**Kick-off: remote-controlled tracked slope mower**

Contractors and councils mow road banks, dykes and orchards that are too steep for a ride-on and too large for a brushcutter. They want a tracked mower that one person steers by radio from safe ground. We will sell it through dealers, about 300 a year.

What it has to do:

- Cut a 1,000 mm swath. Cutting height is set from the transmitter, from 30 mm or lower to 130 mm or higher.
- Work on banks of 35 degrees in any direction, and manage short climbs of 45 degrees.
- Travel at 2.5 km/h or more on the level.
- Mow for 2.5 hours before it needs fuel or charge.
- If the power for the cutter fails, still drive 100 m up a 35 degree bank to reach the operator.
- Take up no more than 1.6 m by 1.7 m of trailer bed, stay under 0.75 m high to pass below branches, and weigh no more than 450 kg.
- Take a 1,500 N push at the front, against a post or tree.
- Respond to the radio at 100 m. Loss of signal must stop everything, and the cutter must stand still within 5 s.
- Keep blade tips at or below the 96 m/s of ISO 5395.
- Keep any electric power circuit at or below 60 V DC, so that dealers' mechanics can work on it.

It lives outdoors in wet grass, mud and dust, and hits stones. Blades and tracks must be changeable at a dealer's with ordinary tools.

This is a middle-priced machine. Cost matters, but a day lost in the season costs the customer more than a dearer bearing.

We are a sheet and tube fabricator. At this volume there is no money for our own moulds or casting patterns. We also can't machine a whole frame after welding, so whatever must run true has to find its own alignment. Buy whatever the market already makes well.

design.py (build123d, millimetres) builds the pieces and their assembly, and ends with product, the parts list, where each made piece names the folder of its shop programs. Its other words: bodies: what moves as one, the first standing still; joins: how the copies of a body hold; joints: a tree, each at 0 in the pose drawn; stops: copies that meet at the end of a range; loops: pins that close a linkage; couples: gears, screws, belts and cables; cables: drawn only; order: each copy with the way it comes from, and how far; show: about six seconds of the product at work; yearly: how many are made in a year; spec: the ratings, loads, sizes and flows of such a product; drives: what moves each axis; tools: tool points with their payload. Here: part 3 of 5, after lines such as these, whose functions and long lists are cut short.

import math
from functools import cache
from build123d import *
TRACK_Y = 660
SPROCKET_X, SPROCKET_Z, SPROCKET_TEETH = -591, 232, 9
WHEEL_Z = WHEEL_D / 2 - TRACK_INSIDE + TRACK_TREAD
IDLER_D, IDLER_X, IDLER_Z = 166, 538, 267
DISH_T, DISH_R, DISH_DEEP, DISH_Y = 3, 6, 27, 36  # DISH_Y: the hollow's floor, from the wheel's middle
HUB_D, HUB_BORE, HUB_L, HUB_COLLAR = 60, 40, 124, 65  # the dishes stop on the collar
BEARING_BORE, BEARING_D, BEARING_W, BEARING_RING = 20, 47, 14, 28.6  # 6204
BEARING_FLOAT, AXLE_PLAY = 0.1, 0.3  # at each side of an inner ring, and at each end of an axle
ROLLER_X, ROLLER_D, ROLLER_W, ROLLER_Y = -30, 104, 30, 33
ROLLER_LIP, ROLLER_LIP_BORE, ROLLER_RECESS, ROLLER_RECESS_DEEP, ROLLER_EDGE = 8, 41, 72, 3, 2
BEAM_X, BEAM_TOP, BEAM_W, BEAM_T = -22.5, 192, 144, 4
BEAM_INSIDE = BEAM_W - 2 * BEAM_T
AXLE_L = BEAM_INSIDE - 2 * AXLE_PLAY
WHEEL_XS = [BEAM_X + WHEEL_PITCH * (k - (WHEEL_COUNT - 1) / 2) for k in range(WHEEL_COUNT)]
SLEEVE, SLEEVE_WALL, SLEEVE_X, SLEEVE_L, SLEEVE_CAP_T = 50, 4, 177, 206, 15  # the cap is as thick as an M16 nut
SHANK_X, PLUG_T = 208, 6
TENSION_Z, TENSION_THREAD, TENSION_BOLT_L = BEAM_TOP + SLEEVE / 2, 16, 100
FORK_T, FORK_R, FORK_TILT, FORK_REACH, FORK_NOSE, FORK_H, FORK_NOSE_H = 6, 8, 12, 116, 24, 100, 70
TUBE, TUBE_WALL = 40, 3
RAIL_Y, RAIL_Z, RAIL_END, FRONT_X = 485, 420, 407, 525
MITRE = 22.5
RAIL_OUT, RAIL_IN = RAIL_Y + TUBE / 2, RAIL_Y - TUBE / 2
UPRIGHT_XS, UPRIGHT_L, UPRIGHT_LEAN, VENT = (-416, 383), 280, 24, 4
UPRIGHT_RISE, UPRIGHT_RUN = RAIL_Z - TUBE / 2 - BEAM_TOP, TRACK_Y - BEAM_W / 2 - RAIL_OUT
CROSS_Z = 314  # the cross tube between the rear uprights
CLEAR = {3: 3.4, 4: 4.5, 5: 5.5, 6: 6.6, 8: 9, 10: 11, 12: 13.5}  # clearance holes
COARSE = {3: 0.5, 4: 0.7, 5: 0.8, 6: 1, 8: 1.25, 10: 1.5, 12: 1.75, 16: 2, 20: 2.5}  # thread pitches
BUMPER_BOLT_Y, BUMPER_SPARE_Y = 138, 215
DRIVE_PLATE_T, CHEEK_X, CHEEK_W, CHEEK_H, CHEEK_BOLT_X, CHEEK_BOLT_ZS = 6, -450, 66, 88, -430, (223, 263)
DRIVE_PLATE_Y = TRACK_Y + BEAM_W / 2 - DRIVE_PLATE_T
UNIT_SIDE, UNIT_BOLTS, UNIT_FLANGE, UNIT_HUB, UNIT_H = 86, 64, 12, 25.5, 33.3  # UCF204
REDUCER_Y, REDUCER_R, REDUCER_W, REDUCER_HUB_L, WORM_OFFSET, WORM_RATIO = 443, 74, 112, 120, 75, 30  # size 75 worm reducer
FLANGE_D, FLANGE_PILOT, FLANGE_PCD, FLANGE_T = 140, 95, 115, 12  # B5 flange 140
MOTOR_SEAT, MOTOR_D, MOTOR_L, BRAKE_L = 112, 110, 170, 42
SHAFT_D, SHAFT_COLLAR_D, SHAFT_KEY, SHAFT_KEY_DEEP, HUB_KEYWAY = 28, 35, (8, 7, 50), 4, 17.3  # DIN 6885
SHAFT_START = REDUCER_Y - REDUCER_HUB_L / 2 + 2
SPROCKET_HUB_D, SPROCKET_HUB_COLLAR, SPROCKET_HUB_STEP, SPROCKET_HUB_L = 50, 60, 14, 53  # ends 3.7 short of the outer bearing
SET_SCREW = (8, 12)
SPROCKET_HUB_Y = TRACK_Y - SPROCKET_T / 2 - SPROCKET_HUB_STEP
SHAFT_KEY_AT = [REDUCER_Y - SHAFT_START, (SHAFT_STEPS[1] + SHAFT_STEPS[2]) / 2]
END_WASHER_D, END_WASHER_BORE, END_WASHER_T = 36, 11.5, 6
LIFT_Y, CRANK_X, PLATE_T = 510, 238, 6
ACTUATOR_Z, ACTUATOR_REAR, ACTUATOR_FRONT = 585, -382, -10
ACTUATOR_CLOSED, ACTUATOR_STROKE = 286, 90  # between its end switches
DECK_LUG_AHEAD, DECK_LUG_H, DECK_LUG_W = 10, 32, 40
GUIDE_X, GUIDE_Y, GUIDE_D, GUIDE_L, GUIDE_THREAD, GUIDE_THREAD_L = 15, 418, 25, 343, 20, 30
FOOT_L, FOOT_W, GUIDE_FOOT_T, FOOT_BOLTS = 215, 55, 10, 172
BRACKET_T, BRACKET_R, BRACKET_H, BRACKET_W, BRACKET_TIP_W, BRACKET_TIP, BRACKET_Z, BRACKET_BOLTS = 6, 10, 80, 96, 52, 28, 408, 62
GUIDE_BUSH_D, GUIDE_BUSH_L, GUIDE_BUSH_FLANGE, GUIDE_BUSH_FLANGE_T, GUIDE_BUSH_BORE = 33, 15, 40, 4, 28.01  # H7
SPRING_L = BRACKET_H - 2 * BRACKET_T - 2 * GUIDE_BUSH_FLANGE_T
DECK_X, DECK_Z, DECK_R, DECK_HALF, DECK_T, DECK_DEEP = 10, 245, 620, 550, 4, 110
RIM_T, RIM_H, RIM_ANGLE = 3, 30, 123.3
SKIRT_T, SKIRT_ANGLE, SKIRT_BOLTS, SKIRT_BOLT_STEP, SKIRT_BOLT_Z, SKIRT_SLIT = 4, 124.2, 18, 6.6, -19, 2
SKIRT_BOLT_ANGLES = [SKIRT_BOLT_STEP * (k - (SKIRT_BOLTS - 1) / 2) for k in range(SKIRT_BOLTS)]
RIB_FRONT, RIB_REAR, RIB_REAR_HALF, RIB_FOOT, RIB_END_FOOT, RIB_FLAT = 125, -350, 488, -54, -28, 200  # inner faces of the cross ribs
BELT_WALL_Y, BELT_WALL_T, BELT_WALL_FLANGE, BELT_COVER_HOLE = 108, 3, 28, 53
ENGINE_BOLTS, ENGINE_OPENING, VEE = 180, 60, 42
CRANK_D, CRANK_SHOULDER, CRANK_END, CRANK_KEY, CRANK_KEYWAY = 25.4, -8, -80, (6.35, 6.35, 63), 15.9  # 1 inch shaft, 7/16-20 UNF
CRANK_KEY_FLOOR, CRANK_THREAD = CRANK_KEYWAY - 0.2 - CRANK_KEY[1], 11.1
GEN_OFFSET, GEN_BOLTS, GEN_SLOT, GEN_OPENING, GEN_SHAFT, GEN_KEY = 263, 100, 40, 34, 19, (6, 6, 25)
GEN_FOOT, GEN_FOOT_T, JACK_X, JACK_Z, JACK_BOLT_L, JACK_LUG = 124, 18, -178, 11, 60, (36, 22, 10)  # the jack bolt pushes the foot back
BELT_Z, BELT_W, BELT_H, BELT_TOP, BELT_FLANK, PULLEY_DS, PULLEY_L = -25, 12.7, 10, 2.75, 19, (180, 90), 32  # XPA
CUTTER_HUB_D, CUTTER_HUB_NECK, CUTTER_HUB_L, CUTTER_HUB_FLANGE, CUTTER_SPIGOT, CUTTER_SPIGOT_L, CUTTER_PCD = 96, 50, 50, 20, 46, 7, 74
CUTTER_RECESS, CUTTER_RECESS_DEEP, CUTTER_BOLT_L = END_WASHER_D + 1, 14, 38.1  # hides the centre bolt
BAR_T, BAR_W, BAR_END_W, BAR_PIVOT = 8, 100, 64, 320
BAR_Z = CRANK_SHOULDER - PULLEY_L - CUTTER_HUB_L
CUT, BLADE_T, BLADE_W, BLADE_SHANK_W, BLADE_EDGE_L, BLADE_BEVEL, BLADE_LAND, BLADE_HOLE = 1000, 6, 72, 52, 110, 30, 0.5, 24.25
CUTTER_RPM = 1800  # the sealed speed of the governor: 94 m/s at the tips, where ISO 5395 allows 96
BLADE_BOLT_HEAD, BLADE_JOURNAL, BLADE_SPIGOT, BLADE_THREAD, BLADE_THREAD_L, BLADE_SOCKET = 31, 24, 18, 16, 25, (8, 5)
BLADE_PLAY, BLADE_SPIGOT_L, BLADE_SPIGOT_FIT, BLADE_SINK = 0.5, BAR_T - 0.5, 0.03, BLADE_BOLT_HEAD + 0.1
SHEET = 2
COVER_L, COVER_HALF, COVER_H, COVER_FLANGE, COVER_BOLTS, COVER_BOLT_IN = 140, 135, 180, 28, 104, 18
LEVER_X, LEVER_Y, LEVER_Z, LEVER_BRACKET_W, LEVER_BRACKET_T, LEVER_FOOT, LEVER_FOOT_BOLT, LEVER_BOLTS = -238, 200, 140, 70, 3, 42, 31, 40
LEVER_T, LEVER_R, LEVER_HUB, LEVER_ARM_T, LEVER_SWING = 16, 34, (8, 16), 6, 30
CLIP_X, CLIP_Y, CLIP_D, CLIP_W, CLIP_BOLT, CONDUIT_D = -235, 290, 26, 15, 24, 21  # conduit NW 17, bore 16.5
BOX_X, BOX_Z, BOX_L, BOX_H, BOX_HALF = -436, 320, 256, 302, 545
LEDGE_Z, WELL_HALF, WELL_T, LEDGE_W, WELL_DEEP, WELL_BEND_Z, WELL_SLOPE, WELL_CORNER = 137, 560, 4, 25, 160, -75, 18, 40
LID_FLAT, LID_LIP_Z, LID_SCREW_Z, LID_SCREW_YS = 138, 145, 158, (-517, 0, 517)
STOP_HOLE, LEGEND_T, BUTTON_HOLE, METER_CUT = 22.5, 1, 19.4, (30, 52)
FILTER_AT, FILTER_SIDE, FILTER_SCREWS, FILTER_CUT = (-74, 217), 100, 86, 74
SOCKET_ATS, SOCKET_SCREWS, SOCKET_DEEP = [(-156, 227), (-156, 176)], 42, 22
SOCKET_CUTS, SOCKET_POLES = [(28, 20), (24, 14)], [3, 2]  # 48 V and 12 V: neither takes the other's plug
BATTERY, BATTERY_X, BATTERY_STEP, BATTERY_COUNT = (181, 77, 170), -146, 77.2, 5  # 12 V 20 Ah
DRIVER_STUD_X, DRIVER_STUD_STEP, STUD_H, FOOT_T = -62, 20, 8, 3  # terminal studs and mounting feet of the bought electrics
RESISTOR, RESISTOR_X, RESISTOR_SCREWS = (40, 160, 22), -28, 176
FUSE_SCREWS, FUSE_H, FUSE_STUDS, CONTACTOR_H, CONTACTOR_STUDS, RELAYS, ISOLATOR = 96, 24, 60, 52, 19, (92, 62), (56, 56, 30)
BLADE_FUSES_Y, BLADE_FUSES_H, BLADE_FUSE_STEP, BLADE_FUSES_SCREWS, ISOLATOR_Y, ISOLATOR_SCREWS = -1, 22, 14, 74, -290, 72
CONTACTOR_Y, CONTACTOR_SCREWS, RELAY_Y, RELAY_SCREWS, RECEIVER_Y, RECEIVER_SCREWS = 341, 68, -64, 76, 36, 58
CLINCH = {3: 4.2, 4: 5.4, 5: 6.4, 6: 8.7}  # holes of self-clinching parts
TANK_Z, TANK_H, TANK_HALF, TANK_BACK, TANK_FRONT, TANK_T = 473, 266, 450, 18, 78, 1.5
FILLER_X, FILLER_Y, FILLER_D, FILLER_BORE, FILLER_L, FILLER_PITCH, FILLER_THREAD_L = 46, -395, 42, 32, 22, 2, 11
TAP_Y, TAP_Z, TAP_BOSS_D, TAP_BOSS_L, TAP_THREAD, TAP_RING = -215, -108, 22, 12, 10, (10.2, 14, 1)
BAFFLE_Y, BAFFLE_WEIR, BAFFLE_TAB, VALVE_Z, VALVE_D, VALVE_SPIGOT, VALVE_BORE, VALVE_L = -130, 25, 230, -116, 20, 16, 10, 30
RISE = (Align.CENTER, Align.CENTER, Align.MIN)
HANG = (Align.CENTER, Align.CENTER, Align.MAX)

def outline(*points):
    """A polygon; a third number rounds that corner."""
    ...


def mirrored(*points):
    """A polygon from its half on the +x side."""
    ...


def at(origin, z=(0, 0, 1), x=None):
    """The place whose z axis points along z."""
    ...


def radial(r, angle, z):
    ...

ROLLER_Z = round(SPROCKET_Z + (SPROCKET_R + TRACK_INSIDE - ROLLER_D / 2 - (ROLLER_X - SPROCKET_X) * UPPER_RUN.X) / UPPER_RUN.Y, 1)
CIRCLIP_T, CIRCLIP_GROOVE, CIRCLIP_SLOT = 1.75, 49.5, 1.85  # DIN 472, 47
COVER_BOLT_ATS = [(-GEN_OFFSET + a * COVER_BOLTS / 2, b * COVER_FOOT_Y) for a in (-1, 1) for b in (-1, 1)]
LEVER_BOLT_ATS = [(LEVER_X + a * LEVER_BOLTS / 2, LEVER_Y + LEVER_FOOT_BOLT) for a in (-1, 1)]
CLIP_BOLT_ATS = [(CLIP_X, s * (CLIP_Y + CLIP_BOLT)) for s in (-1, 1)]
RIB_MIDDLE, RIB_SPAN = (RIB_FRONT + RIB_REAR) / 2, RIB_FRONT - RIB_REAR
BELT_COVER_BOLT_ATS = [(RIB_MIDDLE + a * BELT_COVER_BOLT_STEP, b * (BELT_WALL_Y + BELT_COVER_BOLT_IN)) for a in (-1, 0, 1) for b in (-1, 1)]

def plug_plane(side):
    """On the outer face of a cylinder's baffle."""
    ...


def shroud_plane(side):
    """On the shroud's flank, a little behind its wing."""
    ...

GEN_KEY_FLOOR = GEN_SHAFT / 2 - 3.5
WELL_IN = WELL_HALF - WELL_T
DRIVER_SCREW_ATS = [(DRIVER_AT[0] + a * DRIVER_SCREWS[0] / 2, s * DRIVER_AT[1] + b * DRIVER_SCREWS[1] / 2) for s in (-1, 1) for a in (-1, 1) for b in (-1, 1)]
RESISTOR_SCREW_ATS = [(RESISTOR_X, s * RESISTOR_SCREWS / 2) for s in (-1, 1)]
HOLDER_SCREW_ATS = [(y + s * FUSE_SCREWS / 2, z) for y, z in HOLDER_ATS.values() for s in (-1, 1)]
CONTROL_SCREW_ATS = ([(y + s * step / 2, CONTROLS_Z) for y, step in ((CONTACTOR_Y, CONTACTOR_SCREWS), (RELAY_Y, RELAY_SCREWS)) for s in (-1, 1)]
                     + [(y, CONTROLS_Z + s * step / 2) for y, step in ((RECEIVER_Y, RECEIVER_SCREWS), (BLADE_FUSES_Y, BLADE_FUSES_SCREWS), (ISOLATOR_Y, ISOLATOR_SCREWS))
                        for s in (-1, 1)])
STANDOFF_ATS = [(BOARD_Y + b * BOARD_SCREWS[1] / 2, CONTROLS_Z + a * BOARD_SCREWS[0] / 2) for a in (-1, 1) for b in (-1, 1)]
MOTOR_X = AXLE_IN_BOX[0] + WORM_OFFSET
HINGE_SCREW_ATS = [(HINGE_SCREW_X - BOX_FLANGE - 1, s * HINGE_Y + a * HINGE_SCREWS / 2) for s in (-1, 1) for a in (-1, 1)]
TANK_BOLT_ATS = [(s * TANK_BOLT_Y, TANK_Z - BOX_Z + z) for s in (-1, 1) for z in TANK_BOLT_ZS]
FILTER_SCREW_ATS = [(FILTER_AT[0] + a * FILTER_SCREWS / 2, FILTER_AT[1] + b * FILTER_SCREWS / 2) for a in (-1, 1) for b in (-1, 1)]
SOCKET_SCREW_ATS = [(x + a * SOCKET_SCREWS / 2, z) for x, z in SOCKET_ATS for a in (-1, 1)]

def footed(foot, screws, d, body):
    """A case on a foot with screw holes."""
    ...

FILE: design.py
@cache
def make_contactor():
    with BuildPart() as contactor:
        add(footed((44, CONTACTOR_SCREWS + 10), [(0, a * CONTACTOR_SCREWS / 2) for a in (-1, 1)], 4, (40, 40, 10)))
        Cylinder(26, CONTACTOR_H, align=RISE)
        with Locations((0, 0, CONTACTOR_H)), GridLocations(CONTACTOR_STUDS, 0, 3, 1):
            Cylinder(5, STUD_H, align=RISE)
    return contactor.part


@cache
def make_brake_resistor():
    return footed((RESISTOR[0], RESISTOR_SCREWS + 14), [(0, a * RESISTOR_SCREWS / 2) for a in (-1, 1)], 5, RESISTOR)


@cache
def make_isolator():
    with BuildPart() as switch:  # its knob is drawn fast
        add(footed((ISOLATOR_SCREWS + 10, ISOLATOR[1]), [(a * ISOLATOR_SCREWS / 2, 0) for a in (-1, 1)], 4, ISOLATOR))
        Cylinder(20, ISOLATOR[2] + 4, align=RISE)
        Box(40, 9, ISOLATOR[2] + 18, align=RISE)
        with Locations(at((0, 0, ISOLATOR[2] / 2), (0, 1, 0))):
            Cylinder(5, ISOLATOR[1] + 2 * STUD_H)
    return switch.part


@cache
def make_relay_block():
    with BuildPart() as block:
        add(footed((RELAYS[0], RELAY_SCREWS + 10), [(0, a * RELAY_SCREWS / 2) for a in (-1, 1)], 4, (*RELAYS, 16)))
        with Locations(*GridLocations(30, 30, 3, 2).local_locations[:5]):
            Box(27, 27, 38, align=RISE)
    return block.part


@cache
def make_receiver():
    return footed((RECEIVER_SCREWS + 10, 30), [(a * RECEIVER_SCREWS / 2, 0) for a in (-1, 1)], 4, (44, 30, 16))


@cache
def make_blade_fuses():
    with BuildPart() as block:
        add(footed((BLADE_FUSES_SCREWS + 10, 30), [(a * BLADE_FUSES_SCREWS / 2, 0) for a in (-1, 1)], 4, (60, 30, BLADE_FUSES_H)))
        with Locations((0, 0, BLADE_FUSES_H)), GridLocations(BLADE_FUSE_STEP, 0, 4, 1):
            Box(4, 11, 7, align=RISE)
    return block.part


@cache
def make_aerial():
    with BuildPart() as aerial:
        Cylinder(6, 28, align=RISE)
        fillet(aerial.edges().group_by(Axis.Z)[-1], 4)
        Cylinder(6 / 2, 12, align=HANG)
    return aerial.part


@cache
def make_lid_seal():
    """Stuck under the hinge flange."""
    with BuildPart() as seal:
        extrude(Plane.XZ * outline((5, 0), (5, -2), (-14, -2), (-14, 0), (-12, 1), (-7, 1), (-5, 0)), BOX_HALF - SHEET, both=True)
    return seal.part


@cache
def make_air_filter():
    with BuildPart() as grille:
        with BuildSketch():
            RectangleRounded(FILTER_SIDE, FILTER_SIDE, 8)
        extrude(amount=3)
        with BuildSketch():
            RectangleRounded(FILTER_CUT + 8, FILTER_CUT + 8, 12)
        extrude(amount=8)
        with GridLocations(6, 0, 11, 1):
            Box(3.4, FILTER_CUT - 10, 8, align=RISE, mode=Mode.SUBTRACT)
        with GridLocations(FILTER_SCREWS, FILTER_SCREWS, 2, 2):
            Hole(CLEAR[4] / 2)
    return grille.part


@cache
def make_charge_socket(k):
    (width, height), poles = SOCKET_CUTS[k], SOCKET_POLES[k]
    with BuildPart() as socket:
        with BuildSketch():
            SlotOverall(SOCKET_SCREWS + 12, 24)
        extrude(amount=3)
        with BuildSketch():  # sprung flap
            RectangleRounded(30, 26, 4)
        extrude(amount=9)
        with Locations(at((0, 13, 7), (1, 0, 0))):
            Cylinder(3, 26)
        with BuildSketch():
            RectangleRounded(width - 1, height - 1, 2)
        extrude(amount=-SOCKET_DEEP)
        with Locations((0, 0, -SOCKET_DEEP)), GridLocations(8, 0, poles, 1):
            Cylinder(2, 4, align=HANG)
        with GridLocations(SOCKET_SCREWS, 0, 2, 1):
            Hole(CLEAR[4] / 2)
    return socket.part


@cache
def make_horn():
    with BuildPart() as horn:
        Cylinder(26, 22, align=RISE)
        fillet(horn.edges().group_by(Axis.Z)[-1], 4)
        with Locations((0, 0, 22)):
            Hole(6, 4)
        Cylinder(6 / 2, 12, align=HANG)
    return horn.part


@cache
def make_meter():
    with BuildPart() as meter:
        Box(METER_CUT[0] + 6, METER_CUT[1] + 6, 3, align=RISE)
        chamfer(meter.edges().group_by(Axis.Z)[-1], 1)
        add(make_meter_display(), mode=Mode.SUBTRACT)
        with Locations((-10, -10, 3)), GridLocations(0, 12, 1, 2):
            Cylinder(2.5, 0.8, align=RISE)
        Box(METER_CUT[0] - 0.4, METER_CUT[1] - 0.4, 22, align=HANG)
        half = METER_CUT[1] / 2
        extrude(Plane.YZ * mirrored((half - 0.2, -SHEET - 6), (half + 0.5, -SHEET - 0.05)), 5, both=True)  # catches
        with Locations((0, 0, -1)), GridLocations(0, 2 * half - 5, 1, 2):
            Box(14, 2, 21, align=HANG, mode=Mode.SUBTRACT)
    return meter.part


@cache
def make_meter_display():
    with BuildPart() as display:
        with Locations((3, 0, 3)):
            Box(14, 40, 1, align=HANG)
        with Locations((3, 0, 2)):  # its rim lies under the bezel
            Box(18, 43, 1.5, align=HANG)
    return display.part


@cache
def make_stop_legend():
    with BuildPart() as disc:
        Cylinder(30, LEGEND_T, align=RISE)
        Hole(STOP_HOLE / 2)
    return disc.part


@cache
def make_gland_body(d, flats, height, thread_l, bore):
    with BuildPart() as gland:  # with its sealing ring and dome nut
        with BuildSketch():
            RegularPolygon(flats / 2, 6, major_radius=False)
        extrude(amount=0.75 * height)
        with Locations((0, 0, 0.75 * height)):
            Cone(0.48 * flats, 0.39 * flats, 0.25 * height, align=RISE)
        Cylinder(d / 2, thread_l, align=HANG)
        Hole(bore / 2)
    return gland.part


@cache
def make_gland_nut(d, flats, thread_l):
    with BuildPart() as nut:
        with BuildSketch():
            RegularPolygon(flats / 2, 6, major_radius=False)
            Circle(d / 2, mode=Mode.SUBTRACT)
        extrude(amount=SHEET - thread_l)
    return nut.part


# The transmitter is bought, and lies on the lid.
def panel(length, width, z, r=22):
    return Plane.XY.offset(z) * outline(*[(a * length / 2, b * width / 2, r) for a, b in ((1, 1), (-1, 1), (-1, -1), (1, -1))])


@cache
def make_transmitter_case():
    with BuildPart() as case:
        loft([panel(96, 124, 0, 10), panel(100, 130, 20, 10)])
        loft([panel(106, 170, 20, 16), panel(114, 180, 54)])
        extrude(panel(100, 166, 54, 16), 24)
        with Locations((-8, 0, 78)), GridLocations(0, 98, 1, 2):  # joysticks
            Cylinder(23, 4, align=RISE)
            Cone(17, 7, 14, align=RISE)
            Cylinder(4.5, 40, align=RISE)
        with Locations((-10, 0, 78)):
            Box(36, 30, 1, align=HANG, mode=Mode.SUBTRACT)  # screen
        with Locations(*[(34, s * y, 78) for s in (-1, 1) for y in (26, 46, 66)]):  # switches
            Cylinder(6, 8, align=RISE)
            Cylinder(2.2, 22, align=RISE)
        add([make_transmitter_stop(), make_transmitter_guard()], mode=Mode.SUBTRACT)
    return case.part


@cache
def make_transmitter_guard():
    with BuildPart() as guard:
        extrude(panel(120, 186, 54), 28)
        extrude(panel(100, 166, 54, 16), 28, mode=Mode.SUBTRACT)
        fillet(guard.edges().group_by(Axis.Z)[-1], 3)
        for s in (-1, 1):  # handles
            with BuildLine() as loop:
                FilletPolyline((-53, s * 64, 68), (-57, s * 108, 127), (57, s * 108, 127), (53, s * 64, 68), radius=26)
            with BuildSketch(Plane(loop.wire() @ 0, z_dir=loop.wire() % 0)):
                Circle(8.5)
            sweep(path=loop.wire())
        with Locations((-60, 0, 68)), GridLocations(0, 76, 1, 2):  # strap eyes
            Box(6, 26, 11, mode=Mode.SUBTRACT)
        with Locations((0, 0, 62)), GridLocations(0, 166, 1, 2):  # lugs in the case
            Box(40, 6, 5)
    return guard.part


@cache
def make_transmitter_stop():
    with BuildPart() as stop:
        with Locations((32, 0, 78)):
            Cylinder(8, 10, align=RISE)
            Cylinder(8, 3, align=HANG)
        with Locations((32, 0, 75)):  # its body, in the case
            Cylinder(11, 12, align=HANG)
        with Locations((32, 0, 88)):
            Cylinder(14, 13, align=RISE)
        fillet(stop.edges().group_by(Axis.Z)[-1], 4)
    return stop.part


# ---------------------------------------------------------------- standard parts

HEXAGON = {4: (7, 2.8, 3.2), 6: (10, 4, 5.2), 8: (13, 5.3, 6.8), 10: (16, 6.4, 8.4), 11.1: (15.9, 7.1, 0), 12: (18, 7.5, 10.8), 16: (24, 10, 14.8), 20: (30, 12.5, 18)}  # across flats, head, nut
FLANGE_HEAD = {6: (10, 6.6, 14.2, 1.1), 8: (13, 8.1, 18, 1.2), 10: (15, 9.2, 22.3, 1.5), 12: (16, 11.5, 26.6, 1.8)}  # DIN 6921
PAN_HEAD = {3: (5.6, 2.4), 4: (8, 3.1), 5: (9.5, 3.7)}
WASHER = {10: (10.5, 20, 2), 16: (17, 30, 3), 20: (21, 37, 3)}
CLEVIS = {10: (18, 4, 3.2, 4.5), 16: (25, 4.5, 4, 6)}  # head, its height, cross hole, and that from the end


def hexagon(flats, height):
    with BuildPart() as head:
        with BuildSketch():
            RegularPolygon(flats / 2, 6, major_radius=False)
        extrude(amount=height)
        Cone(0.48 * flats + 1.732 * height, 0.48 * flats, height, align=RISE, mode=Mode.INTERSECT)
    return head.part


def shank(d, length):
    with BuildPart() as part:
        Cylinder(d / 2, length, align=HANG)
        chamfer(part.edges().group_by(Axis.Z)[0], min(0.6, 0.12 * d))
    return part.part


@cache
def make_hex_bolt(d, length):
    with BuildPart() as bolt:
        add(hexagon(*HEXAGON[d][:2]))
        add(shank(d, length))
    return bolt.part


@cache
def make_flange_bolt(d, length):
    flats, height, flange, edge = FLANGE_HEAD[d]
    with BuildPart() as bolt:
        add(hexagon(flats, height))
        Cylinder(flange / 2, edge, align=RISE)
        with Locations((0, 0, edge)):
            Cone(flange / 2, 0.49 * flats, 0.22 * (flange - flats), align=RISE)
        add(shank(d, length))
    return bolt.part


@cache
def make_button_screw(length):
    with BuildPart() as screw:  # M10
        Cylinder(17.5 / 2, 5.5, align=RISE)
        fillet(screw.edges().group_by(Axis.Z)[-1], 4.6)
        with BuildSketch(Plane.XY.offset(5.5)):
            RegularPolygon(6 / 2, 6, major_radius=False)
        extrude(amount=-3.5, mode=Mode.SUBTRACT)
        add(shank(10, length))
    return screw.part


@cache
def make_carriage_bolt(length):
    with BuildPart() as bolt:  # M8
        with Locations((0, 0, -8.9)):
            Sphere(13.4)
        split(bisect_by=Plane.XY, keep=Keep.TOP)
        Box(8, 8, 5, align=HANG)
        add(shank(8, length))
    return bolt.part


@cache
def make_set_screw(d, length):
    with BuildPart() as screw:
        add(shank(d, length))
        with BuildSketch():
            RegularPolygon(d / 4, 6, major_radius=False)
        extrude(amount=-0.6 * d, mode=Mode.SUBTRACT)
    return screw.part


@cache
def make_pan_screw(d, length):
    head, height = PAN_HEAD[d]
    with BuildPart() as screw:
        Cylinder(head / 2, height, align=RISE)
        fillet(screw.edges().group_by(Axis.Z)[-1], 0.55 * height)
        with Locations((0, 0, height)), PolarLocations(0, 2, 0, 180):
            Box(head / 2, 0.2 * d, height / 2, align=HANG, mode=Mode.SUBTRACT)
        add(shank(d, length))
    return screw.part


@cache
def make_nut(d, nylon=False):
    flats, _, height = HEXAGON[d]
    with BuildPart() as nut:
        add(hexagon(flats, height))
        if nylon:
            with Locations((0, 0, height)):
                Cone(0.47 * flats, 0.4 * flats, max(0.3 * d, 1.8), align=RISE)
        Hole(d / 2)
    return nut.part


@cache
def make_ring(bore, d, height):
    with BuildPart() as ring:
        Cylinder(d / 2, height, align=RISE)
        Hole(bore / 2)
    return ring.part


@cache
def make_clinch_nut(d):
    body, height = {4: (7.9, 2), 5: (8.7, 2), 6: (11, 4)}[d]
    with BuildPart() as nut:
        Cylinder(body / 2, height, align=RISE)
        Cylinder(CLINCH[d] / 2, 0.9, align=HANG)
        Hole(d / 2)
    return nut.part


@cache
def make_key(width, height, length):
    with BuildPart() as key:
        with BuildSketch():
            SlotOverall(length, width)
        extrude(amount=height)
    return key.part

@cache
def make_clevis_pin(d, length):
    head, height, hole, end = CLEVIS[d]
    with BuildPart() as pin:
        Cylinder(d / 2, length, align=HANG)
        chamfer(pin.edges().group_by(Axis.Z)[0], 0.08 * d)
        Cylinder(head / 2, height, align=RISE)
        chamfer(pin.edges().group_by(Axis.Z)[-1], 0.1 * d)
        with Locations(at((0, 0, end - length), (0, 1, 0))):
            Cylinder(hole / 2, 2 * d, mode=Mode.SUBTRACT)
    return pin.part


@cache
def make_r_clip(wire_d, length, pin):
    grip, loop, bend, y = (pin + wire_d) / 2 + 0.05, 2.4 * wire_d, 2 * wire_d, 3.2 * wire_d
    x = math.sqrt((grip + bend) ** 2 - y ** 2)
    back = -x - math.sqrt((bend + loop) ** 2 - (y - loop) ** 2)
    f, g, tip = loop / (loop + bend), grip / (grip + bend), length + back - loop - wire_d / 2
    with BuildPart() as clip:
        with BuildLine() as wire:
            Line((tip, 0), (back, 0))
            a = TangentArc((back, 0), (back + f * (-x - back), loop + f * (y - loop)), tangent=(-1, 0))
            b = TangentArc(a @ 1, (-g * x, g * y), tangent=a % 1)
            c = TangentArc(b @ 1, (g * x, g * y), tangent=b % 1)
            TangentArc(c @ 1, (x + 0.77 * bend, y - 0.64 * bend), tangent=c % 1)
        with BuildSketch(Plane((tip, 0, 0), z_dir=(-1, 0, 0))):
            Circle(wire_d / 2)
        sweep(path=wire.line)
    return clip.part


@cache
def make_circlip():
    with BuildPart() as ring:
        with BuildSketch():
            Circle(CIRCLIP_GROOVE / 2)
            with Locations((0, -0.9)):
                Circle(CIRCLIP_GROOVE / 2 - 3.5, mode=Mode.SUBTRACT)
            with Locations((0, -20.6)), GridLocations(12.4, 0, 2, 1):
                Circle(3)
                Circle(1.25, mode=Mode.SUBTRACT)
            Rectangle(7.3, CIRCLIP_GROOVE, align=(Align.CENTER, Align.MAX), mode=Mode.SUBTRACT)
        extrude(amount=CIRCLIP_T)
    return ring.part


STOP_D, STOP_COLLAR, STOP_COLLAR_H, STOP_HEAD, STOP_HEAD_H, STOP_RISE, STOP_THREAD_L, STOP_DEEP = 22, 29.5, 11, 40, 19, 39, 13, 47


@cache
def make_stop_body():
    with BuildPart() as body:
        Cylinder(STOP_COLLAR / 2, STOP_COLLAR_H, align=RISE)
        fillet(body.edges().group_by(Axis.Z)[-1], 1.2)
        Cylinder(STOP_D / 2, STOP_THREAD_L, align=HANG)
        with Locations((0, 0, STOP_COLLAR_H)):
            Hole(9.15, 6)
    return body.part


@cache
def make_stop_head():
    with BuildPart() as head:
        with Locations((0, 0, STOP_RISE)):
            Cylinder(STOP_HEAD / 2, STOP_HEAD_H, align=HANG)
        fillet(head.edges().group_by(Axis.Z)[-1], 6)
        with Locations((0, 0, STOP_COLLAR_H - 0.8)):
            Cylinder(9, STOP_RISE - STOP_COLLAR_H - 2, align=RISE)
    return head.part


@cache
def make_stop_nut():
    with BuildPart() as nut:
        with BuildSketch(Plane.XY.offset(-SHEET)):
            Circle(29 / 2)
            with PolarLocations(29 / 2, 12):
                Circle(1.45, mode=Mode.SUBTRACT)
            Circle(STOP_D / 2, mode=Mode.SUBTRACT)
        extrude(amount=-6)
    return nut.part


@cache
def make_stop_contacts():
    with BuildPart() as contacts:
        with Locations((0, 0, -STOP_THREAD_L)):
            Box(STOP_COLLAR, STOP_COLLAR, 6, align=HANG)
            with GridLocations(10, 0, 2, 1):
                Box(9.7, 38, STOP_DEEP - STOP_THREAD_L, align=HANG)
    return contacts.part


BUTTON_D, BUTTON_HEAD, BUTTON_FACE, BUTTON_THREAD_L, BUTTON_DEEP = 19, 22, 14.5, 16, 30


@cache
def make_button_body():
    with BuildPart() as body:
        Cylinder(BUTTON_HEAD / 2, 2, align=RISE)
        chamfer(body.edges().group_by(Axis.Z)[-1], 0.8)
        Cylinder(BUTTON_D / 2, BUTTON_THREAD_L, align=HANG)
        Cylinder(BUTTON_D / 2 - 1, BUTTON_DEEP, align=HANG)
        with Locations((0, 0, -BUTTON_DEEP)), GridLocations(4.75, 0, 3, 1):
            Box(0.5, 2.8, 7, align=HANG)
        with Locations((0, 0, 2)):
            Hole(BUTTON_FACE / 2 + 0.05, 5)
    return body.part


@cache
def make_button_face():
    with BuildPart() as face:
        with Locations((0, 0, 2.3)):
            Cylinder(BUTTON_FACE / 2, 2.8, align=HANG)
    return face.part


@cache
def make_button_nut():
    with BuildPart() as nut:
        with BuildSketch(Plane.XY.offset(-SHEET)):
            RegularPolygon(BUTTON_HEAD / 2, 6, major_radius=False)
            Circle(BUTTON_D / 2 + 0.04, mode=Mode.SUBTRACT)
        extrude(amount=-3)
    return nut.part


FAN_S, FAN_T, FAN_FLANGE, FAN_P, FAN_BORE, FAN_HUB = 120, 25, 4, 105, 115.6, 42


@cache
def make_fan_frame():
    with BuildPart() as frame:
        with BuildSketch(Plane.XY, Plane.XY.offset(FAN_T - FAN_FLANGE)):
            RectangleRounded(FAN_S, FAN_S, 6)
        extrude(amount=FAN_FLANGE)
        Cylinder(FAN_S / 2 - 0.2, FAN_T, align=RISE)
        Hole(FAN_BORE / 2)
        Cylinder(FAN_HUB / 2, 3.4, align=RISE)
        with PolarLocations(0, 2, 45, 180):
            Box(FAN_BORE + 2, 4.4, 3.4, align=RISE)
        with GridLocations(FAN_P, FAN_P, 2, 2):
            Hole(4.3 / 2)
    return frame.part


@cache
def make_fan_rotor():
    with BuildPart() as rotor:
        with Locations((0, 0, 3.6)):
            Cylinder(FAN_HUB / 2, FAN_T - 4, align=RISE)
        with Locations((0, 0, 14)), PolarLocations(37, 7):
            Box(36, 26, 1.5, rotation=(38, 0, 0))
    return rotor.part


# ---------------------------------------------------------------- layout: where each copy goes, and in what order

places, bodies, order = {}, {"chassis": []}, []
joins, joints, loops, couples, stops, drives = [], [], [], [], [], []
X, Y, Z = Vector(1, 0, 0), Vector(0, 1, 0), Vector(0, 0, 1)
SIDES = {"right": -1, "left": 1}
UPRIGHT = Rot(90, 0, 0)  # stands a flat piece in a side view
OVER = Rot(180, 0, 0)


def xyz(vector):
    return [round(v, 4) + 0 for v in vector]


def locate(piece, place, body):
    places.setdefault(piece, []).append(place)
    copy = f"{piece}-{len(places[piece])}"
    bodies.setdefault(body, []).append(copy)
    return copy


class Bench:
    """Where pieces are put together, step by step."""

    def __init__(self, name, body, steps=None):
        self.name, self.body, self.steps = name, body, [] if steps is None else steps

    def step(self, copies, way, travel):
        moves = {"path": [xyz(move) for move in way]} if isinstance(way, list) else {"from": xyz(way), "travel": travel}
        self.steps.append({"put": copies, **moves})

    def put(self, piece, *spots, way=None, travel=70, body=None, **onto):
        """Copies come down their own z axis unless a way is given; weld=[...] and the like name what they are joined to."""
        copies = [locate(piece, spot, body or self.body) for spot in spots]
        self.step(copies, Plane(spots[0]).z_dir if way is None else way, travel)
        joins.extend([copy, other, kind] for kind, others in onto.items() for other in others for copy in copies)
        return copies[0]

    def unit(self, parts, way, travel=70):
        """The parts of a bought unit go in together."""
        copies = [locate(piece, place, body or self.body) for piece, place, body in parts]
        self.step(copies, way, travel)
        return {piece: copy for (piece, _, _), copy in zip(parts, copies)}

    def take(self, other, way, travel=0):
        order.append({"group": other.name, "steps": other.steps})
        self.step(["@" + other.name], way, travel)

    def bearing(self, place, way, inner_body, outer_body, seat):
        rings = self.unit([("Bearing inner ring", place, inner_body), ("Bearing outer ring", place, outer_body)], way)
        joins.append([rings["Bearing outer ring"], seat, "press"])
        return rings["Bearing inner ring"]

    def bolted(self, bolt, nut, spots, grip, travel=70):
        self.put(bolt, *spots, travel=travel)
        self.put(nut, *[spot * Pos(0, 0, -grip) * OVER for spot in spots], travel=30)

    def pinned(self, d, length, centre, way, grip, body):
        """A clevis pin with a washer at each side and an R-clip; `centre` is the middle of the grip."""
        t = WASHER[d][2]
        head = at(centre + way * (grip / 2 + t), way)
        self.put(f"Washer M{d}", head * Pos(0, 0, -t), travel=20, body=body)
        self.put(f"Clevis pin {d}x{length}", head, travel=length + 10, body=body)
        self.put(f"Washer M{d}", head * Pos(0, 0, -grip - t) * OVER, travel=20, body=body)
        self.put(f"R-clip for {d} mm pin", at(centre + way * (grip / 2 + t - length + CLEVIS[d][3]), way, -Z), way=Z, body=body)


def joint(name, kind, on, point, axis, **words):
    """The joint bears the name of the body that it moves, unless `moves` names another."""
    joints.append({"name": name, "type": kind, "on": on, "moves": words.pop("moves", name), "at": xyz(point), "axis": xyz(axis), **words})


def loop(first, second, point):
    loops.append({"between": [first, second], "at": xyz(point), "axis": xyz(Y)})


def last(piece, back=0):
    return f"{piece}-{len(places[piece]) - back}"


main = Bench("mower", "chassis", order)
BOX = Pos(BOX_X, 0, BOX_Z)
DECK = Pos(DECK_X, 0, DECK_Z)
REAR_UPRIGHTS = {"right": "Upright-1", "left": "Upright-3"}


def on_wall(y, z, lift=0):
    """A place on the inside of the box's front wall; its x points up."""
    return BOX * at((-SHEET - lift, y, z), -X, Z)


def weld_frame():
    front = main.put("Front tube", Pos(FRONT_X, 0, RAIL_Z) * Rot(0, 0, -90))
    main.put("Crush sleeve", *[at((FRONT_X - TUBE / 2, s * BUMPER_BOLT_Y, RAIL_Z), X) for s in SIDES.values()], weld=[front])
    for side, s in SIDES.items():
        y, facing = s * TRACK_Y, Rot(0 if s > 0 else 180, 0, 0)
        corner = main.put("Corner tube", Pos(RAIL_END, s * RAIL_Y, RAIL_Z) * facing * Rot(0, 0, -2 * MITRE), way=Z, weld=[front])
        rail = main.put("Side rail", Pos(0, s * RAIL_Y, RAIL_Z) * facing, way=Z, weld=[corner])
        main.put("Crush sleeve", *[at((GUIDE_X + a * BRACKET_BOLTS / 2, s * RAIL_IN, RAIL_Z), s * Y) for a in (-1, 1)], weld=[rail])
        lean = Vector(0, -s * math.sin(math.radians(UPRIGHT_LEAN)), math.cos(math.radians(UPRIGHT_LEAN)))
        main.put("Upright", *[at((x, s * (RAIL_OUT + UPRIGHT_RUN / 2), BEAM_TOP + UPRIGHT_RISE / 2), -s * X, lean) for x in UPRIGHT_XS], way=s * Y, weld=[rail])
        beam = main.put("Track beam", Pos(BEAM_X, y, BEAM_TOP), way=s * Y, travel=200, weld=[last("Upright", 1), last("Upright")])
        sleeve = main.put("Tension sleeve", Pos(SLEEVE_X, y, TENSION_Z), weld=[beam])
        main.put("Sleeve cap", at((SLEEVE_X, y, TENSION_Z), -X), weld=[sleeve])
        post = main.put("Carrier post", at((ROLLER_X, y, ROLLER_Z), Y, Z), way=Z, weld=[beam])
        main.put("Carrier axle", at((ROLLER_X, y, ROLLER_Z), s * Y), travel=120, weld=[post])
        cheek = main.put("Drive cheek", Pos(CHEEK_X, s * (DRIVE_PLATE_Y - PLATE_T / 2), BEAM_TOP) * UPRIGHT, way=Z, weld=[beam])
        main.put("Drive gusset", Pos(CHEEK_X + CHEEK_W - PLATE_T / 2, s * (DRIVE_PLATE_Y - PLATE_T), BEAM_TOP) * Rot(0, 0, -s * 90) * UPRIGHT, way=Z, travel=100, weld=[beam, cheek])
        main.put("Actuator post", Pos(ACTUATOR_REAR, s * LIFT_Y, ACTUATOR_Z) * UPRIGHT, way=Z, weld=[rail])
    main.put("Cross tube", at((UPRIGHT_XS[0], 0, CROSS_Z), X, Y), way=-Z, travel=250, weld=REAR_UPRIGHTS.values())


def weld_box():
    box = Bench("box", "chassis")
    front = box.put("Box front", BOX)
    box.put("Clinch nut M6", *[BOX * at((-SHEET, y, z), -X) for y, z in TANK_BOLT_ATS], travel=10, press=[front])
    box.put("Clinch nut M5", *[BOX * at((x, y, 0), -Z) for x, y in DRIVER_SCREW_ATS + RESISTOR_SCREW_ATS], travel=10, press=[front])
    for d, spots in ((4, CONTROL_SCREW_ATS), (5, HOLDER_SCREW_ATS)):
        box.put(f"Clinch nut M{d}", *[BOX * at((0, y, z), X) for y, z in spots], travel=10, press=[front])
    box.put("Standoff", *[on_wall(y, z, -SHEET) for y, z in STANDOFF_ATS], way=X, travel=20, press=[front])
    box.put("Clinch nut M4", *[BOX * at((x, y, BOX_H - SHEET), -Z) for x, y in HINGE_SCREW_ATS], travel=10, press=[front])
    box.put("Battery tray", BOX * Pos(BATTERY_X, 0, SHEET), travel=40, weld=[front])
    back = box.put("Box back", BOX, way=-X, weld=[front])
    box.put("Clinch nut M6", *[BOX * at((SHEET - BOX_L, y, LID_SCREW_Z), X) for y in LID_SCREW_YS], travel=10, press=[back])
    for (side, s), gable_side in zip(SIDES.items(), ("Fan side", "Filter side")):
        wall = box.put(f"Lower side {side}", BOX * Pos(0, s * WELL_HALF, 0), way=s * Y, weld=[front, back])
        box.put(gable_side, BOX * Pos(0, s * (BOX_HALF - SHEET / 2), 0) * UPRIGHT, way=s * Y, weld=[wall, front, back])
    box.put("Clinch nut M4", *[BOX * at((x, BOX_HALF - SHEET, z), -Y) for x, z in FILTER_SCREW_ATS + SOCKET_SCREW_ATS], travel=10, press=["Filter side-1"])
    main.take(box, -X, 100)
    joins.extend([front, tube, "weld"] for tube in ("Side rail-1", "Side rail-2", "Cross tube-1", *REAR_UPRIGHTS.values()))
    joins.extend([f"Lower side {side}-1", upright, "weld"] for side, upright in REAR_UPRIGHTS.items())


def wheel(name, centre, dish_piece, carrier):
    """Two dishes welded on a hub, which turns on two bearings about a fixed axle."""
    bench = Bench(name, name)
    hub = bench.put("Wheel hub" if carrier == "chassis" else "Idler hub", at(centre, Y))
    for way in (Y, -Y):
        bench.put(dish_piece, at(centre + way * DISH_Y, way), weld=[hub])
    bench.bearing(at(centre + Y * (HUB_L / 2 - BEARING_W), Y), Y, carrier, name, hub)
    shaft = bench.put("Wheel axle", at(centre, -Y), travel=AXLE_L + 10, body=carrier)
    bench.bearing(at(centre - Y * (HUB_L / 2 - BEARING_W), -Y), -Y, carrier, name, hub)
    for way in (Y, -Y):
        bench.put("Wheel spacer", at(centre + way * (HUB_L / 2 + BEARING_FLOAT), way), travel=20, body=carrier, press=[shaft])
    joint(name, "hinge", carrier, centre, Y)
    return bench


def runs_with_track(name, copy, side, k):
    couples.append({"follows": name, "drive": f"{side} track", "between": [copy, f"Sprocket-{k}"], "belt": f"Rubber track-{k}"})


TENSION_BOLT_X = SHANK_X - PLUG_T - TENSION_BOLT_L
LOCK_NUT_X = SLEEVE_X - SLEEVE_CAP_T - WASHER[TENSION_THREAD][2]
# The fork goes back by SLACK to slacken the track, and 40 mm forward as the track stretches; the range ends at the new, taut track
SLACK = SHANK_X - PLUG_T - SLEEVE_X


def running_gear(side, s, k):
    y = s * TRACK_Y
    for n, x in enumerate(WHEEL_XS, 1):
        main.take(wheel(f"{side} wheel {n}", Vector(x, y, WHEEL_Z), "Wheel dish", "chassis"), -Z, 150)
        runs_with_track(f"{side} wheel {n}", last("Wheel dish"), side, k)
    for way in (Y, -Y):
        main.put("Axle bolt M10x25", *[at(Vector(x, y, WHEEL_Z) + way * BEAM_W / 2, way) for x in WHEEL_XS], travel=40)

    for name, way in ((f"{side} outer roller", s * Y), (f"{side} inner roller", -s * Y)):
        face = at(Vector(ROLLER_X, y, ROLLER_Z) + way * ROLLER_Y, way)
        bench = Bench(name, name)
        roller = bench.put("Carrier roller", face)
        inner = bench.bearing(face * Pos(0, 0, ROLLER_LIP), way, "chassis", name, roller)
        bench.put("Circlip", face * Pos(0, 0, ROLLER_LIP + BEARING_W), travel=20, snap=[roller])
        main.take(bench, way, 40)
        joins.append([inner, f"Carrier axle-{k}", "press"])
        main.put("Roller bolt M12x25", face * Pos(0, 0, ROLLER_LIP + BEARING_W), travel=40)
        joint(name, "hinge", "chassis", face.position, Y)
        runs_with_track(name, roller, side, k)

    name, centre = f"{side} fork", Vector(IDLER_X, y, IDLER_Z)
    bench = Bench(name, name)
    shank = bench.put("Fork shank", Pos(SHANK_X, y, TENSION_Z) * UPRIGHT)
    plug = bench.put("Shank plug", at((SHANK_X, y, TENSION_Z), -X), weld=[shank])
    bench.put("Idler fork", Pos(centre) * Rot(0, -FORK_TILT, 0), way=X, weld=[shank])
    bench.take(wheel(f"{side} idler", centre, "Idler dish", name), X, 150)
    runs_with_track(f"{side} idler", last("Idler dish"), side, k)
    for way in (Y, -Y):
        bench.put("Flange bolt M10x25", at(centre + way * (BEAM_INSIDE / 2 + FORK_T), way), travel=40)
    main.take(bench, X, SLEEVE_L + 20)

    screw = f"{side} tension bolt"
    main.put(f"Washer M{TENSION_THREAD}", at((SLEEVE_X - SLEEVE_CAP_T, y, TENSION_Z), -X), travel=20, body=screw)
    main.put("Lock nut M16", at((LOCK_NUT_X, y, TENSION_Z), -X), travel=20, body=screw)
    bolt = main.put("Tension bolt", at((TENSION_BOLT_X, y, TENSION_Z), -X), travel=TENSION_BOLT_L - 30, body=screw)
    backed_off = -360 * SLACK / COARSE[TENSION_THREAD]
    joint(screw, "screw", "chassis", (TENSION_BOLT_X, y, TENSION_Z), X, pitch=COARSE[TENSION_THREAD], range=[backed_off, 0])
    joint(name, "slide", "chassis", (SHANK_X, y, TENSION_Z), X, range=[-SLACK, 0], after={screw: backed_off}, holds_by=[bolt, plug])
    stops.append({"joint": name, "at": -SLACK, "between": [plug, f"Sleeve cap-{k}"]})


def track_drive(side, s):
    out, axis, turning, rotor = s * Y, Vector(SPROCKET_X, 0, SPROCKET_Z), f"{side} sprocket", f"{side} motor"

    def across(y, way=out):
        return at(axis + out * y, way)

    case, worm = Pos(axis + out * REDUCER_Y) * UPRIGHT, Pos(axis + out * REDUCER_Y + X * WORM_OFFSET)
    motor = worm * Pos(0, 0, MOTOR_SEAT)
    unit = main.unit([("Reducer case", case, None), ("Reducer flange", across(WELL_IN), None), ("Worm wheel", case, turning), ("Worm", worm, rotor),
                      ("Motor stator", motor, None), ("Motor rotor", motor, rotor), ("Motor brake", motor * Pos(0, 0, MOTOR_L), None)],
                     [out * -5, Z * -30, X * 5, Z * -400])
    main.put("Flange bolt M8x16", *[across(WELL_HALF) * spot for spot in PolarLocations(FLANGE_PCD / 2, 4, 45)], travel=30)
    main.put("Motor collar", BOX * Pos(MOTOR_X, s * REDUCER_Y, SHEET) * Rot(0, 0, 90 - s * 90), way=[Z * 238, X * -40, Z * 100], glue=["Box front-1"])

    bench = Bench(f"{side} shaft", turning)
    bench.put("Drive shaft", across(SHAFT_START))
    bench.put("Shaft key", *[across(SHAFT_START + y) * at((SHAFT_D / 2 - SHAFT_KEY_DEEP, 0, 0), X, Z) for y in SHAFT_KEY_AT], travel=15)
    main.take(bench, out, 200)
    main.put("End washer", across(REDUCER_Y - REDUCER_HUB_L / 2, -out), travel=20, body=turning)
    main.put("Flange bolt M10x25", across(REDUCER_Y - REDUCER_HUB_L / 2 - END_WASHER_T, -out), travel=40, body=turning)

    bench = Bench(turning, turning)
    hub = bench.put("Sprocket hub", across(SPROCKET_HUB_Y))
    bench.put("Sprocket", across(SPROCKET_HUB_Y + SPROCKET_HUB_STEP), weld=[hub])
    main.take(bench, out, 120)
    key_top = SHAFT_D / 2 - SHAFT_KEY_DEEP + SHAFT_KEY[1]
    main.put("Set screw M8x12", across(SPROCKET_HUB_Y) * at((key_top + SET_SCREW[1], 0, SPROCKET_HUB_STEP / 2), X), travel=20, body=turning)

    bench = Bench(f"{side} outer bearing", "chassis")
    bench.put("Drive plate", Pos(axis + out * (DRIVE_PLATE_Y + DRIVE_PLATE_T / 2)) * UPRIGHT)
    bench.unit([("Flange bearing housing", across(DRIVE_PLATE_Y, -out), None), ("Flange bearing ring", across(DRIVE_PLATE_Y, -out), turning)], -out)
    face = across(DRIVE_PLATE_Y + DRIVE_PLATE_T)
    bench.bolted("Flange bolt M10x30", "Nyloc nut M10", [face * spot for spot in GridLocations(UNIT_BOLTS, UNIT_BOLTS, 2, 2)], DRIVE_PLATE_T + UNIT_FLANGE)
    main.take(bench, out, 60)
    main.bolted("Flange bolt M10x25", "Nyloc nut M10", [at((CHEEK_BOLT_X, face.position.Y, z), out) for z in CHEEK_BOLT_ZS], DRIVE_PLATE_T + PLATE_T)

    # The track is laid over sprocket and wheels while the idler is unbolted; the idler is then swung up into the run-back fork, inside the track.
    order.append({"put": [locate("Rubber track", Pos(out * TRACK_Y) * UPRIGHT, "chassis")], "in_place": "wound"})
    joint(f"{side} track", "hinge", "chassis", axis + out * TRACK_Y, Y, moves=turning)
    joint(rotor, "hinge", "chassis", worm.position, Z)
    couples.append({"follows": rotor, "drive": f"{side} track", "ratio": WORM_RATIO, "between": [unit["Worm"], unit["Worm wheel"]], "unit": True})
    # 6 N m at 2,400 rpm, through 30:1 at 77 %
    drives.append({"joint": f"{side} track", "by": [unit["Motor stator"], unit["Motor rotor"]], "rated": 138, "peak": 276, "speed": 480, "brake": True})


TANK = Pos(BOX_X, 0, TANK_Z)
TAP = TANK * at((TANK_FRONT + TAP_BOSS_L + TAP_RING[2], TAP_Y, TAP_Z), X, Y)


def fuel_tank():
    bench = Bench("tank", "chassis")
    shell = bench.put("Tank shell", TANK)
    baffle = bench.put("Tank baffle", TANK * Pos(0, BAFFLE_Y, 0) * UPRIGHT, way=-X, weld=[shell])
    bench.put("Check valve", TANK * at(((TANK_BACK + TANK_FRONT) / 2, BAFFLE_Y - TANK_T / 2, VALVE_Z), -Y), travel=20, weld=[baffle])
    back = bench.put("Tank back", TANK * at((TANK_BACK, 0, 0), X), way=-X, weld=[shell, baffle])
    for side, s in SIDES.items():
        bench.put(f"Tank end {side}", TANK * Pos(0, s * TANK_HALF, 0), way=s * Y, weld=[shell, back])
    bench.put("Filler neck", TANK * Pos(FILLER_X, FILLER_Y, TANK_H / 2), weld=[shell])
    bench.put("Tap boss", TANK * at((TANK_FRONT, TAP_Y, TAP_Z), X), weld=[shell])
    bench.put("Sealing ring", TAP * Pos(0, 0, -TAP_RING[2]), travel=20)
    bench.put("Fuel tap", TAP, travel=30)
    bench.put("Fuel cap", TANK * Pos(FILLER_X, FILLER_Y, TANK_H / 2 + FILLER_L), travel=30)
    main.take(bench, [X * 20, Z * 300])
    main.put("Flange bolt M6x12", *[BOX * at((TANK_T, y, z), X) for y, z in TANK_BOLT_ATS], travel=20)


def guide(s):
    middle = Pos(GUIDE_X, s * GUIDE_Y, BRACKET_Z)
    main.put("Guide bracket", middle * Rot(0, 0, 0 if s > 0 else 180), way=-s * Y)
    heads = [at((GUIDE_X + a * BRACKET_BOLTS / 2, s * (RAIL_IN - BRACKET_T), RAIL_Z), -s * Y) for a in (-1, 1)]
    main.bolted("Hex bolt M10x60", "Nyloc nut M10", heads, TUBE + BRACKET_T, 160)
    # The links press each rod sideways with up to 1.8 kN. Only the lower bush has a liner and bears, so that the rod can't cock; the upper seats the spring.
    for way in (Z, -Z):
        seat, bench = middle * at(way * SPRING_L / 2, way), Bench(f"guide bush {len(places.get('Guide bush', [])) + 1}", "chassis")
        carrier = bench.put("Guide bush", seat)
        if way.Z < 0:
            bench.put("Guide liner", seat, travel=20, press=[carrier])
        main.take(bench, [way * -GUIDE_BUSH_L, Y * -60 * s])
    main.put("Guide spring", middle * Pos(0, 0, -SPRING_L / 2), way=-s * Y)


ENGINE_PARTS = ("Engine block", "Engine baffles", "Engine shroud", "Air cleaner", "Engine ring", "Engine screen", "Engine starter", "Starter boot",
                "Oil filter", "Oil filler", "Oil cap", "Fuel pump", "Fuel hose", "Fuel filter", "Lifting bracket", "Lifting lug", "Lifting eye",
                "Governor stop", "Muffler", "Muffler guard")
GENERATOR = DECK * Pos(-GEN_OFFSET, 0, 0)
LEVERS = DECK * Pos(LEVER_X, LEVER_Y, 0)


def deck_shell(deck):
    top = deck.put("Deck top", DECK)
    for side, s in SIDES.items():
        deck.put("Deck side", DECK * Pos(0, s * (DECK_HALF - DECK_T / 2), 0) * UPRIGHT, way=-Z, weld=[top])
        deck.put("Deck lug", *[Pos(a * CRANK_X + DECK_LUG_AHEAD, s * LIFT_Y, DECK_Z + DECK_LUG_H) * UPRIGHT for a in (-1, 1)], way=Z, weld=[top])
    for end in (DECK, DECK * Rot(0, 0, 180)):
        deck.put("Deck rim", end, way=-Z, weld=[top])
    ribs = [deck.put("Front rib", DECK * at((RIB_FRONT, 0, 0), X, Y), way=-Z, travel=120, weld=[top, "Deck side-1", "Deck side-2"]),
            deck.put("Rear rib", DECK * at((RIB_REAR, 0, 0), -X, -Y), way=-Z, travel=120, weld=[top])]
    for side, s in SIDES.items():
        wall, bench = DECK * Pos(RIB_MIDDLE, s * BELT_WALL_Y) * Rot(0, 0, 90 - s * 90), Bench(f"{side} belt wall", "deck")
        sheet = bench.put("Belt wall", wall)
        bench.put("Clinch nut M6", *[DECK * Pos(x, y, RIB_FOOT + BELT_WALL_T) for x, y in BELT_COVER_BOLT_ATS if s * y > 0], travel=10, press=[sheet])
        deck.take(bench, -Z, 120)
        joins.extend([sheet, other, "weld"] for other in (top, *ribs))
    deck.put("Jack lug", DECK * at((JACK_X, 0, JACK_Z), X, Y), way=Z, weld=[top])
    for end in (DECK, DECK * Rot(0, 0, 180)):
        for layer in ("Rubber skirt", "Inner skirt", "Skirt clamp"):
            deck.put(layer, end, way=-Z, travel=120)
        for angle in SKIRT_BOLT_ANGLES:
            deck.bolted("Skirt bolt M6x25", "Nyloc nut M6", [end * radial(DECK_R, angle, SKIRT_BOLT_Z)], 2 * RIM_T + 2 * SKIRT_T, 30)
    for side, s in SIDES.items():
        foot, bench = Pos(GUIDE_X, s * GUIDE_Y, DECK_Z), Bench(f"{side} guide rod", "deck")
        bench.put("Guide rod", foot, weld=[bench.put("Guide foot", foot)])
        deck.take(bench, Z, 40)
        deck.bolted("Hex bolt M10x30", "Nyloc nut M10", [foot * Pos(a * FOOT_BOLTS / 2, 0, GUIDE_FOOT_T) for a in (-1, 1)], GUIDE_FOOT_T + DECK_T)


def power_plant(deck):
    deck.put("Lock nut M8", DECK * at((JACK_X + JACK_LUG[2], 0, JACK_Z), X), travel=20)
    deck.put("Jack bolt", DECK * at((GEN_FOOT / 2 - GEN_OFFSET + JACK_BOLT_L, 0, JACK_Z), X))
    paired = [(piece, DECK * spot(s).location, None) for piece, spot in (("Plug cap", plug_plane), ("Shroud screw", shroud_plane)) for s in SIDES.values()]
    engine = deck.unit([(piece, DECK, None) for piece in ENGINE_PARTS] + paired + [("Crankshaft", DECK, "cutter")], Z, 120)
    deck.put("Flange bolt M10x25", *[DECK * at((0, 0, -DECK_T), -Z) * spot for spot in GridLocations(ENGINE_BOLTS, ENGINE_BOLTS, 2, 2)], travel=40)
    deck.unit([("Generator case", GENERATOR, None), ("Generator rotor", GENERATOR, "generator")], Z)
    # Their square necks stand in the slots, so that the belt is set from above.
    deck.bolted("Carriage bolt M8x40", "Nyloc nut M8", [GENERATOR * at((0, 0, -DECK_T), -Z) * spot for spot in GridLocations(GEN_BOLTS, GEN_BOLTS, 2, 2)],
                DECK_T + GEN_FOOT_T, 50)
    deck.put("Generator key", GENERATOR * at((GEN_KEY_FLOOR, 0, CRANK_SHOULDER - PULLEY_L / 2), X, Z), travel=15, body="generator")
    small = deck.put("Generator pulley", GENERATOR * Pos(0, 0, BELT_Z), way=-Z, body="generator")
    deck.put("End washer", GENERATOR * at((0, 0, CRANK_SHOULDER - PULLEY_L), -Z), travel=20, body="generator")
    deck.put("Button screw M10x25", GENERATOR * at((0, 0, CRANK_SHOULDER - PULLEY_L - END_WASHER_T), -Z), travel=40, body="generator")
    deck.put("Crankshaft key", DECK * at((CRANK_KEY_FLOOR, 0, (CRANK_SHOULDER + CRANK_END) / 2), X, Z), travel=15, body="cutter")
    large = deck.put("Engine pulley", DECK * Pos(0, 0, BELT_Z), way=-Z, travel=90, body="cutter")
    belt = locate("V-belt", DECK * Pos(0, 0, BELT_Z), "deck")
    deck.steps.append({"put": [belt], "in_place": "wound"})  # laid on with the generator slid forward
    deck.put("Belt cover", DECK * Pos(0, 0, RIB_FOOT), way=-Z)
    deck.put("Flange bolt M6x12", *[DECK * at((x, y, RIB_FOOT - SHEET), -Z) for x, y in BELT_COVER_BOLT_ATS], travel=20)

    for turn in (0, 180):
        leg, bench = GENERATOR * Rot(0, 0, turn) * Pos(0, COVER_HALF, 0), Bench(f"cover leg {turn // 180 + 1}", "deck")
        sheet = bench.put("Cover leg", leg)
        bench.put("Clinch nut M6", *[leg * at((a * COVER_BOLTS / 2, -COVER_BOLT_IN, COVER_H - 2 * SHEET), -Z) for a in (-1, 1)], travel=10, press=[sheet])
        deck.take(bench, Z, 70)
    deck.put("Conduit clip", *[DECK * Pos(CLIP_X, s * CLIP_Y) * Rot(0, 0, s * 90) for s in SIDES.values()], travel=30)
    deck.bolted("Flange bolt M6x16", "Nyloc nut M6", [DECK * Pos(x, y, SHEET) for x, y in COVER_BOLT_ATS + CLIP_BOLT_ATS], SHEET + DECK_T, 20)
    deck.put("Cover top", GENERATOR * Pos(0, 0, COVER_H - SHEET))
    deck.put("Flange bolt M6x12", *[GENERATOR * Pos(0, 0, COVER_H) * spot for spot in GridLocations(COVER_BOLTS, 2 * (COVER_HALF - COVER_BOLT_IN), 2, 2)], travel=20)

    bench = Bench("hand levers", "deck")
    bench.put("Lever bracket", LEVERS)
    for name, way, lean in (("throttle", Y, 30), ("choke", -Y, 20)):
        seat = LEVERS * at(Z * LEVER_Z + way * LEVER_BRACKET_T / 2, way, -X * way.Y) * Rot(0, 0, lean)
        control = bench.unit([("Hand lever", seat, name), ("Lever housing", seat, None)], way, 20)
        joint(name, "hinge", "deck", seat.position, Y, range=[-LEVER_SWING, LEVER_SWING], holds_by=list(control.values()))
    bench.bolted("Hex bolt M6x45", "Nyloc nut M6", [LEVERS * at((0, LEVER_BRACKET_T / 2 + LEVER_T, LEVER_Z), Y)], LEVER_BRACKET_T + 2 * LEVER_T)
    deck.take(bench, Z, 60)
    deck.bolted("Flange bolt M6x16", "Nyloc nut M6", [DECK * Pos(x, y, LEVER_BRACKET_T) for x, y in LEVER_BOLT_ATS], LEVER_BRACKET_T + DECK_T, 20)

    joint("cutter", "hinge", "deck", DECK.position, Z)
    joint("generator", "hinge", "deck", GENERATOR.position, Z)
    couples.append({"follows": "generator", "drive": "cutter", "between": [small, large], "belt": belt})
    # 8.5 kW at the governed speed, where each blade pulls with 8 kN; the throttle can only slow it.
    drives.append({"joint": "cutter", "by": [engine["Engine block"], engine["Crankshaft"]], "rated": 45, "peak": 54, "speed": 6 * CUTTER_RPM})

def cutter(deck):
    """Nothing hangs below the blades."""
    bench, hub = Bench("cutter", "cutter"), DECK * Pos(0, 0, BAR_Z)
    bench.put("Cutter hub", hub)
    bench.put("Cutter bar", hub, way=-Z)
    bench.put("Button screw M10x25", *[hub * at((0, 0, -BAR_T), -Z) * spot for spot in PolarLocations(CUTTER_PCD / 2, 4, 45)], travel=40)
    for n, turn in enumerate((0, 180), 1):
        pivot = hub * Rot(0, 0, turn) * Pos(BAR_PIVOT, 0)
        underside = pivot * Pos(0, 0, -BAR_T - BLADE_PLAY - BLADE_T)
        bench.put("Blade", underside, way=-Z, body=f"blade {n}")
        bench.put("Blade bolt", underside, way=-Z)
        bench.put(f"Washer M{BLADE_THREAD}", pivot, travel=40)
        bench.put(f"Nyloc nut M{BLADE_THREAD}", pivot * Pos(0, 0, WASHER[BLADE_THREAD][2]), travel=40)
        joint(f"blade {n}", "hinge", "cutter", underside.position, Z, holds_by="load")
    deck.take(bench, -Z, 70)
    recess = hub * at((0, 0, CUTTER_RECESS_DEEP - CUTTER_SPIGOT_L), -Z)
    deck.put("End washer", recess, travel=30, body="cutter")
    deck.put("Cutter bolt", recess * Pos(0, 0, END_WASHER_T), body="cutter")


LIFT_RANGE = [ACTUATOR_CLOSED + out - (ACTUATOR_FRONT - ACTUATOR_REAR) for out in (0, ACTUATOR_STROKE)]
ACTUATOR_PARTS = ("Actuator housing", "Actuator clevis", "Actuator cap", "Actuator barrel", "Actuator wiper")


def actuator_place(s):
    return Pos(ACTUATOR_REAR, s * LIFT_Y, ACTUATOR_Z) * Rot(180 if s > 0 else 0, 0, 0)
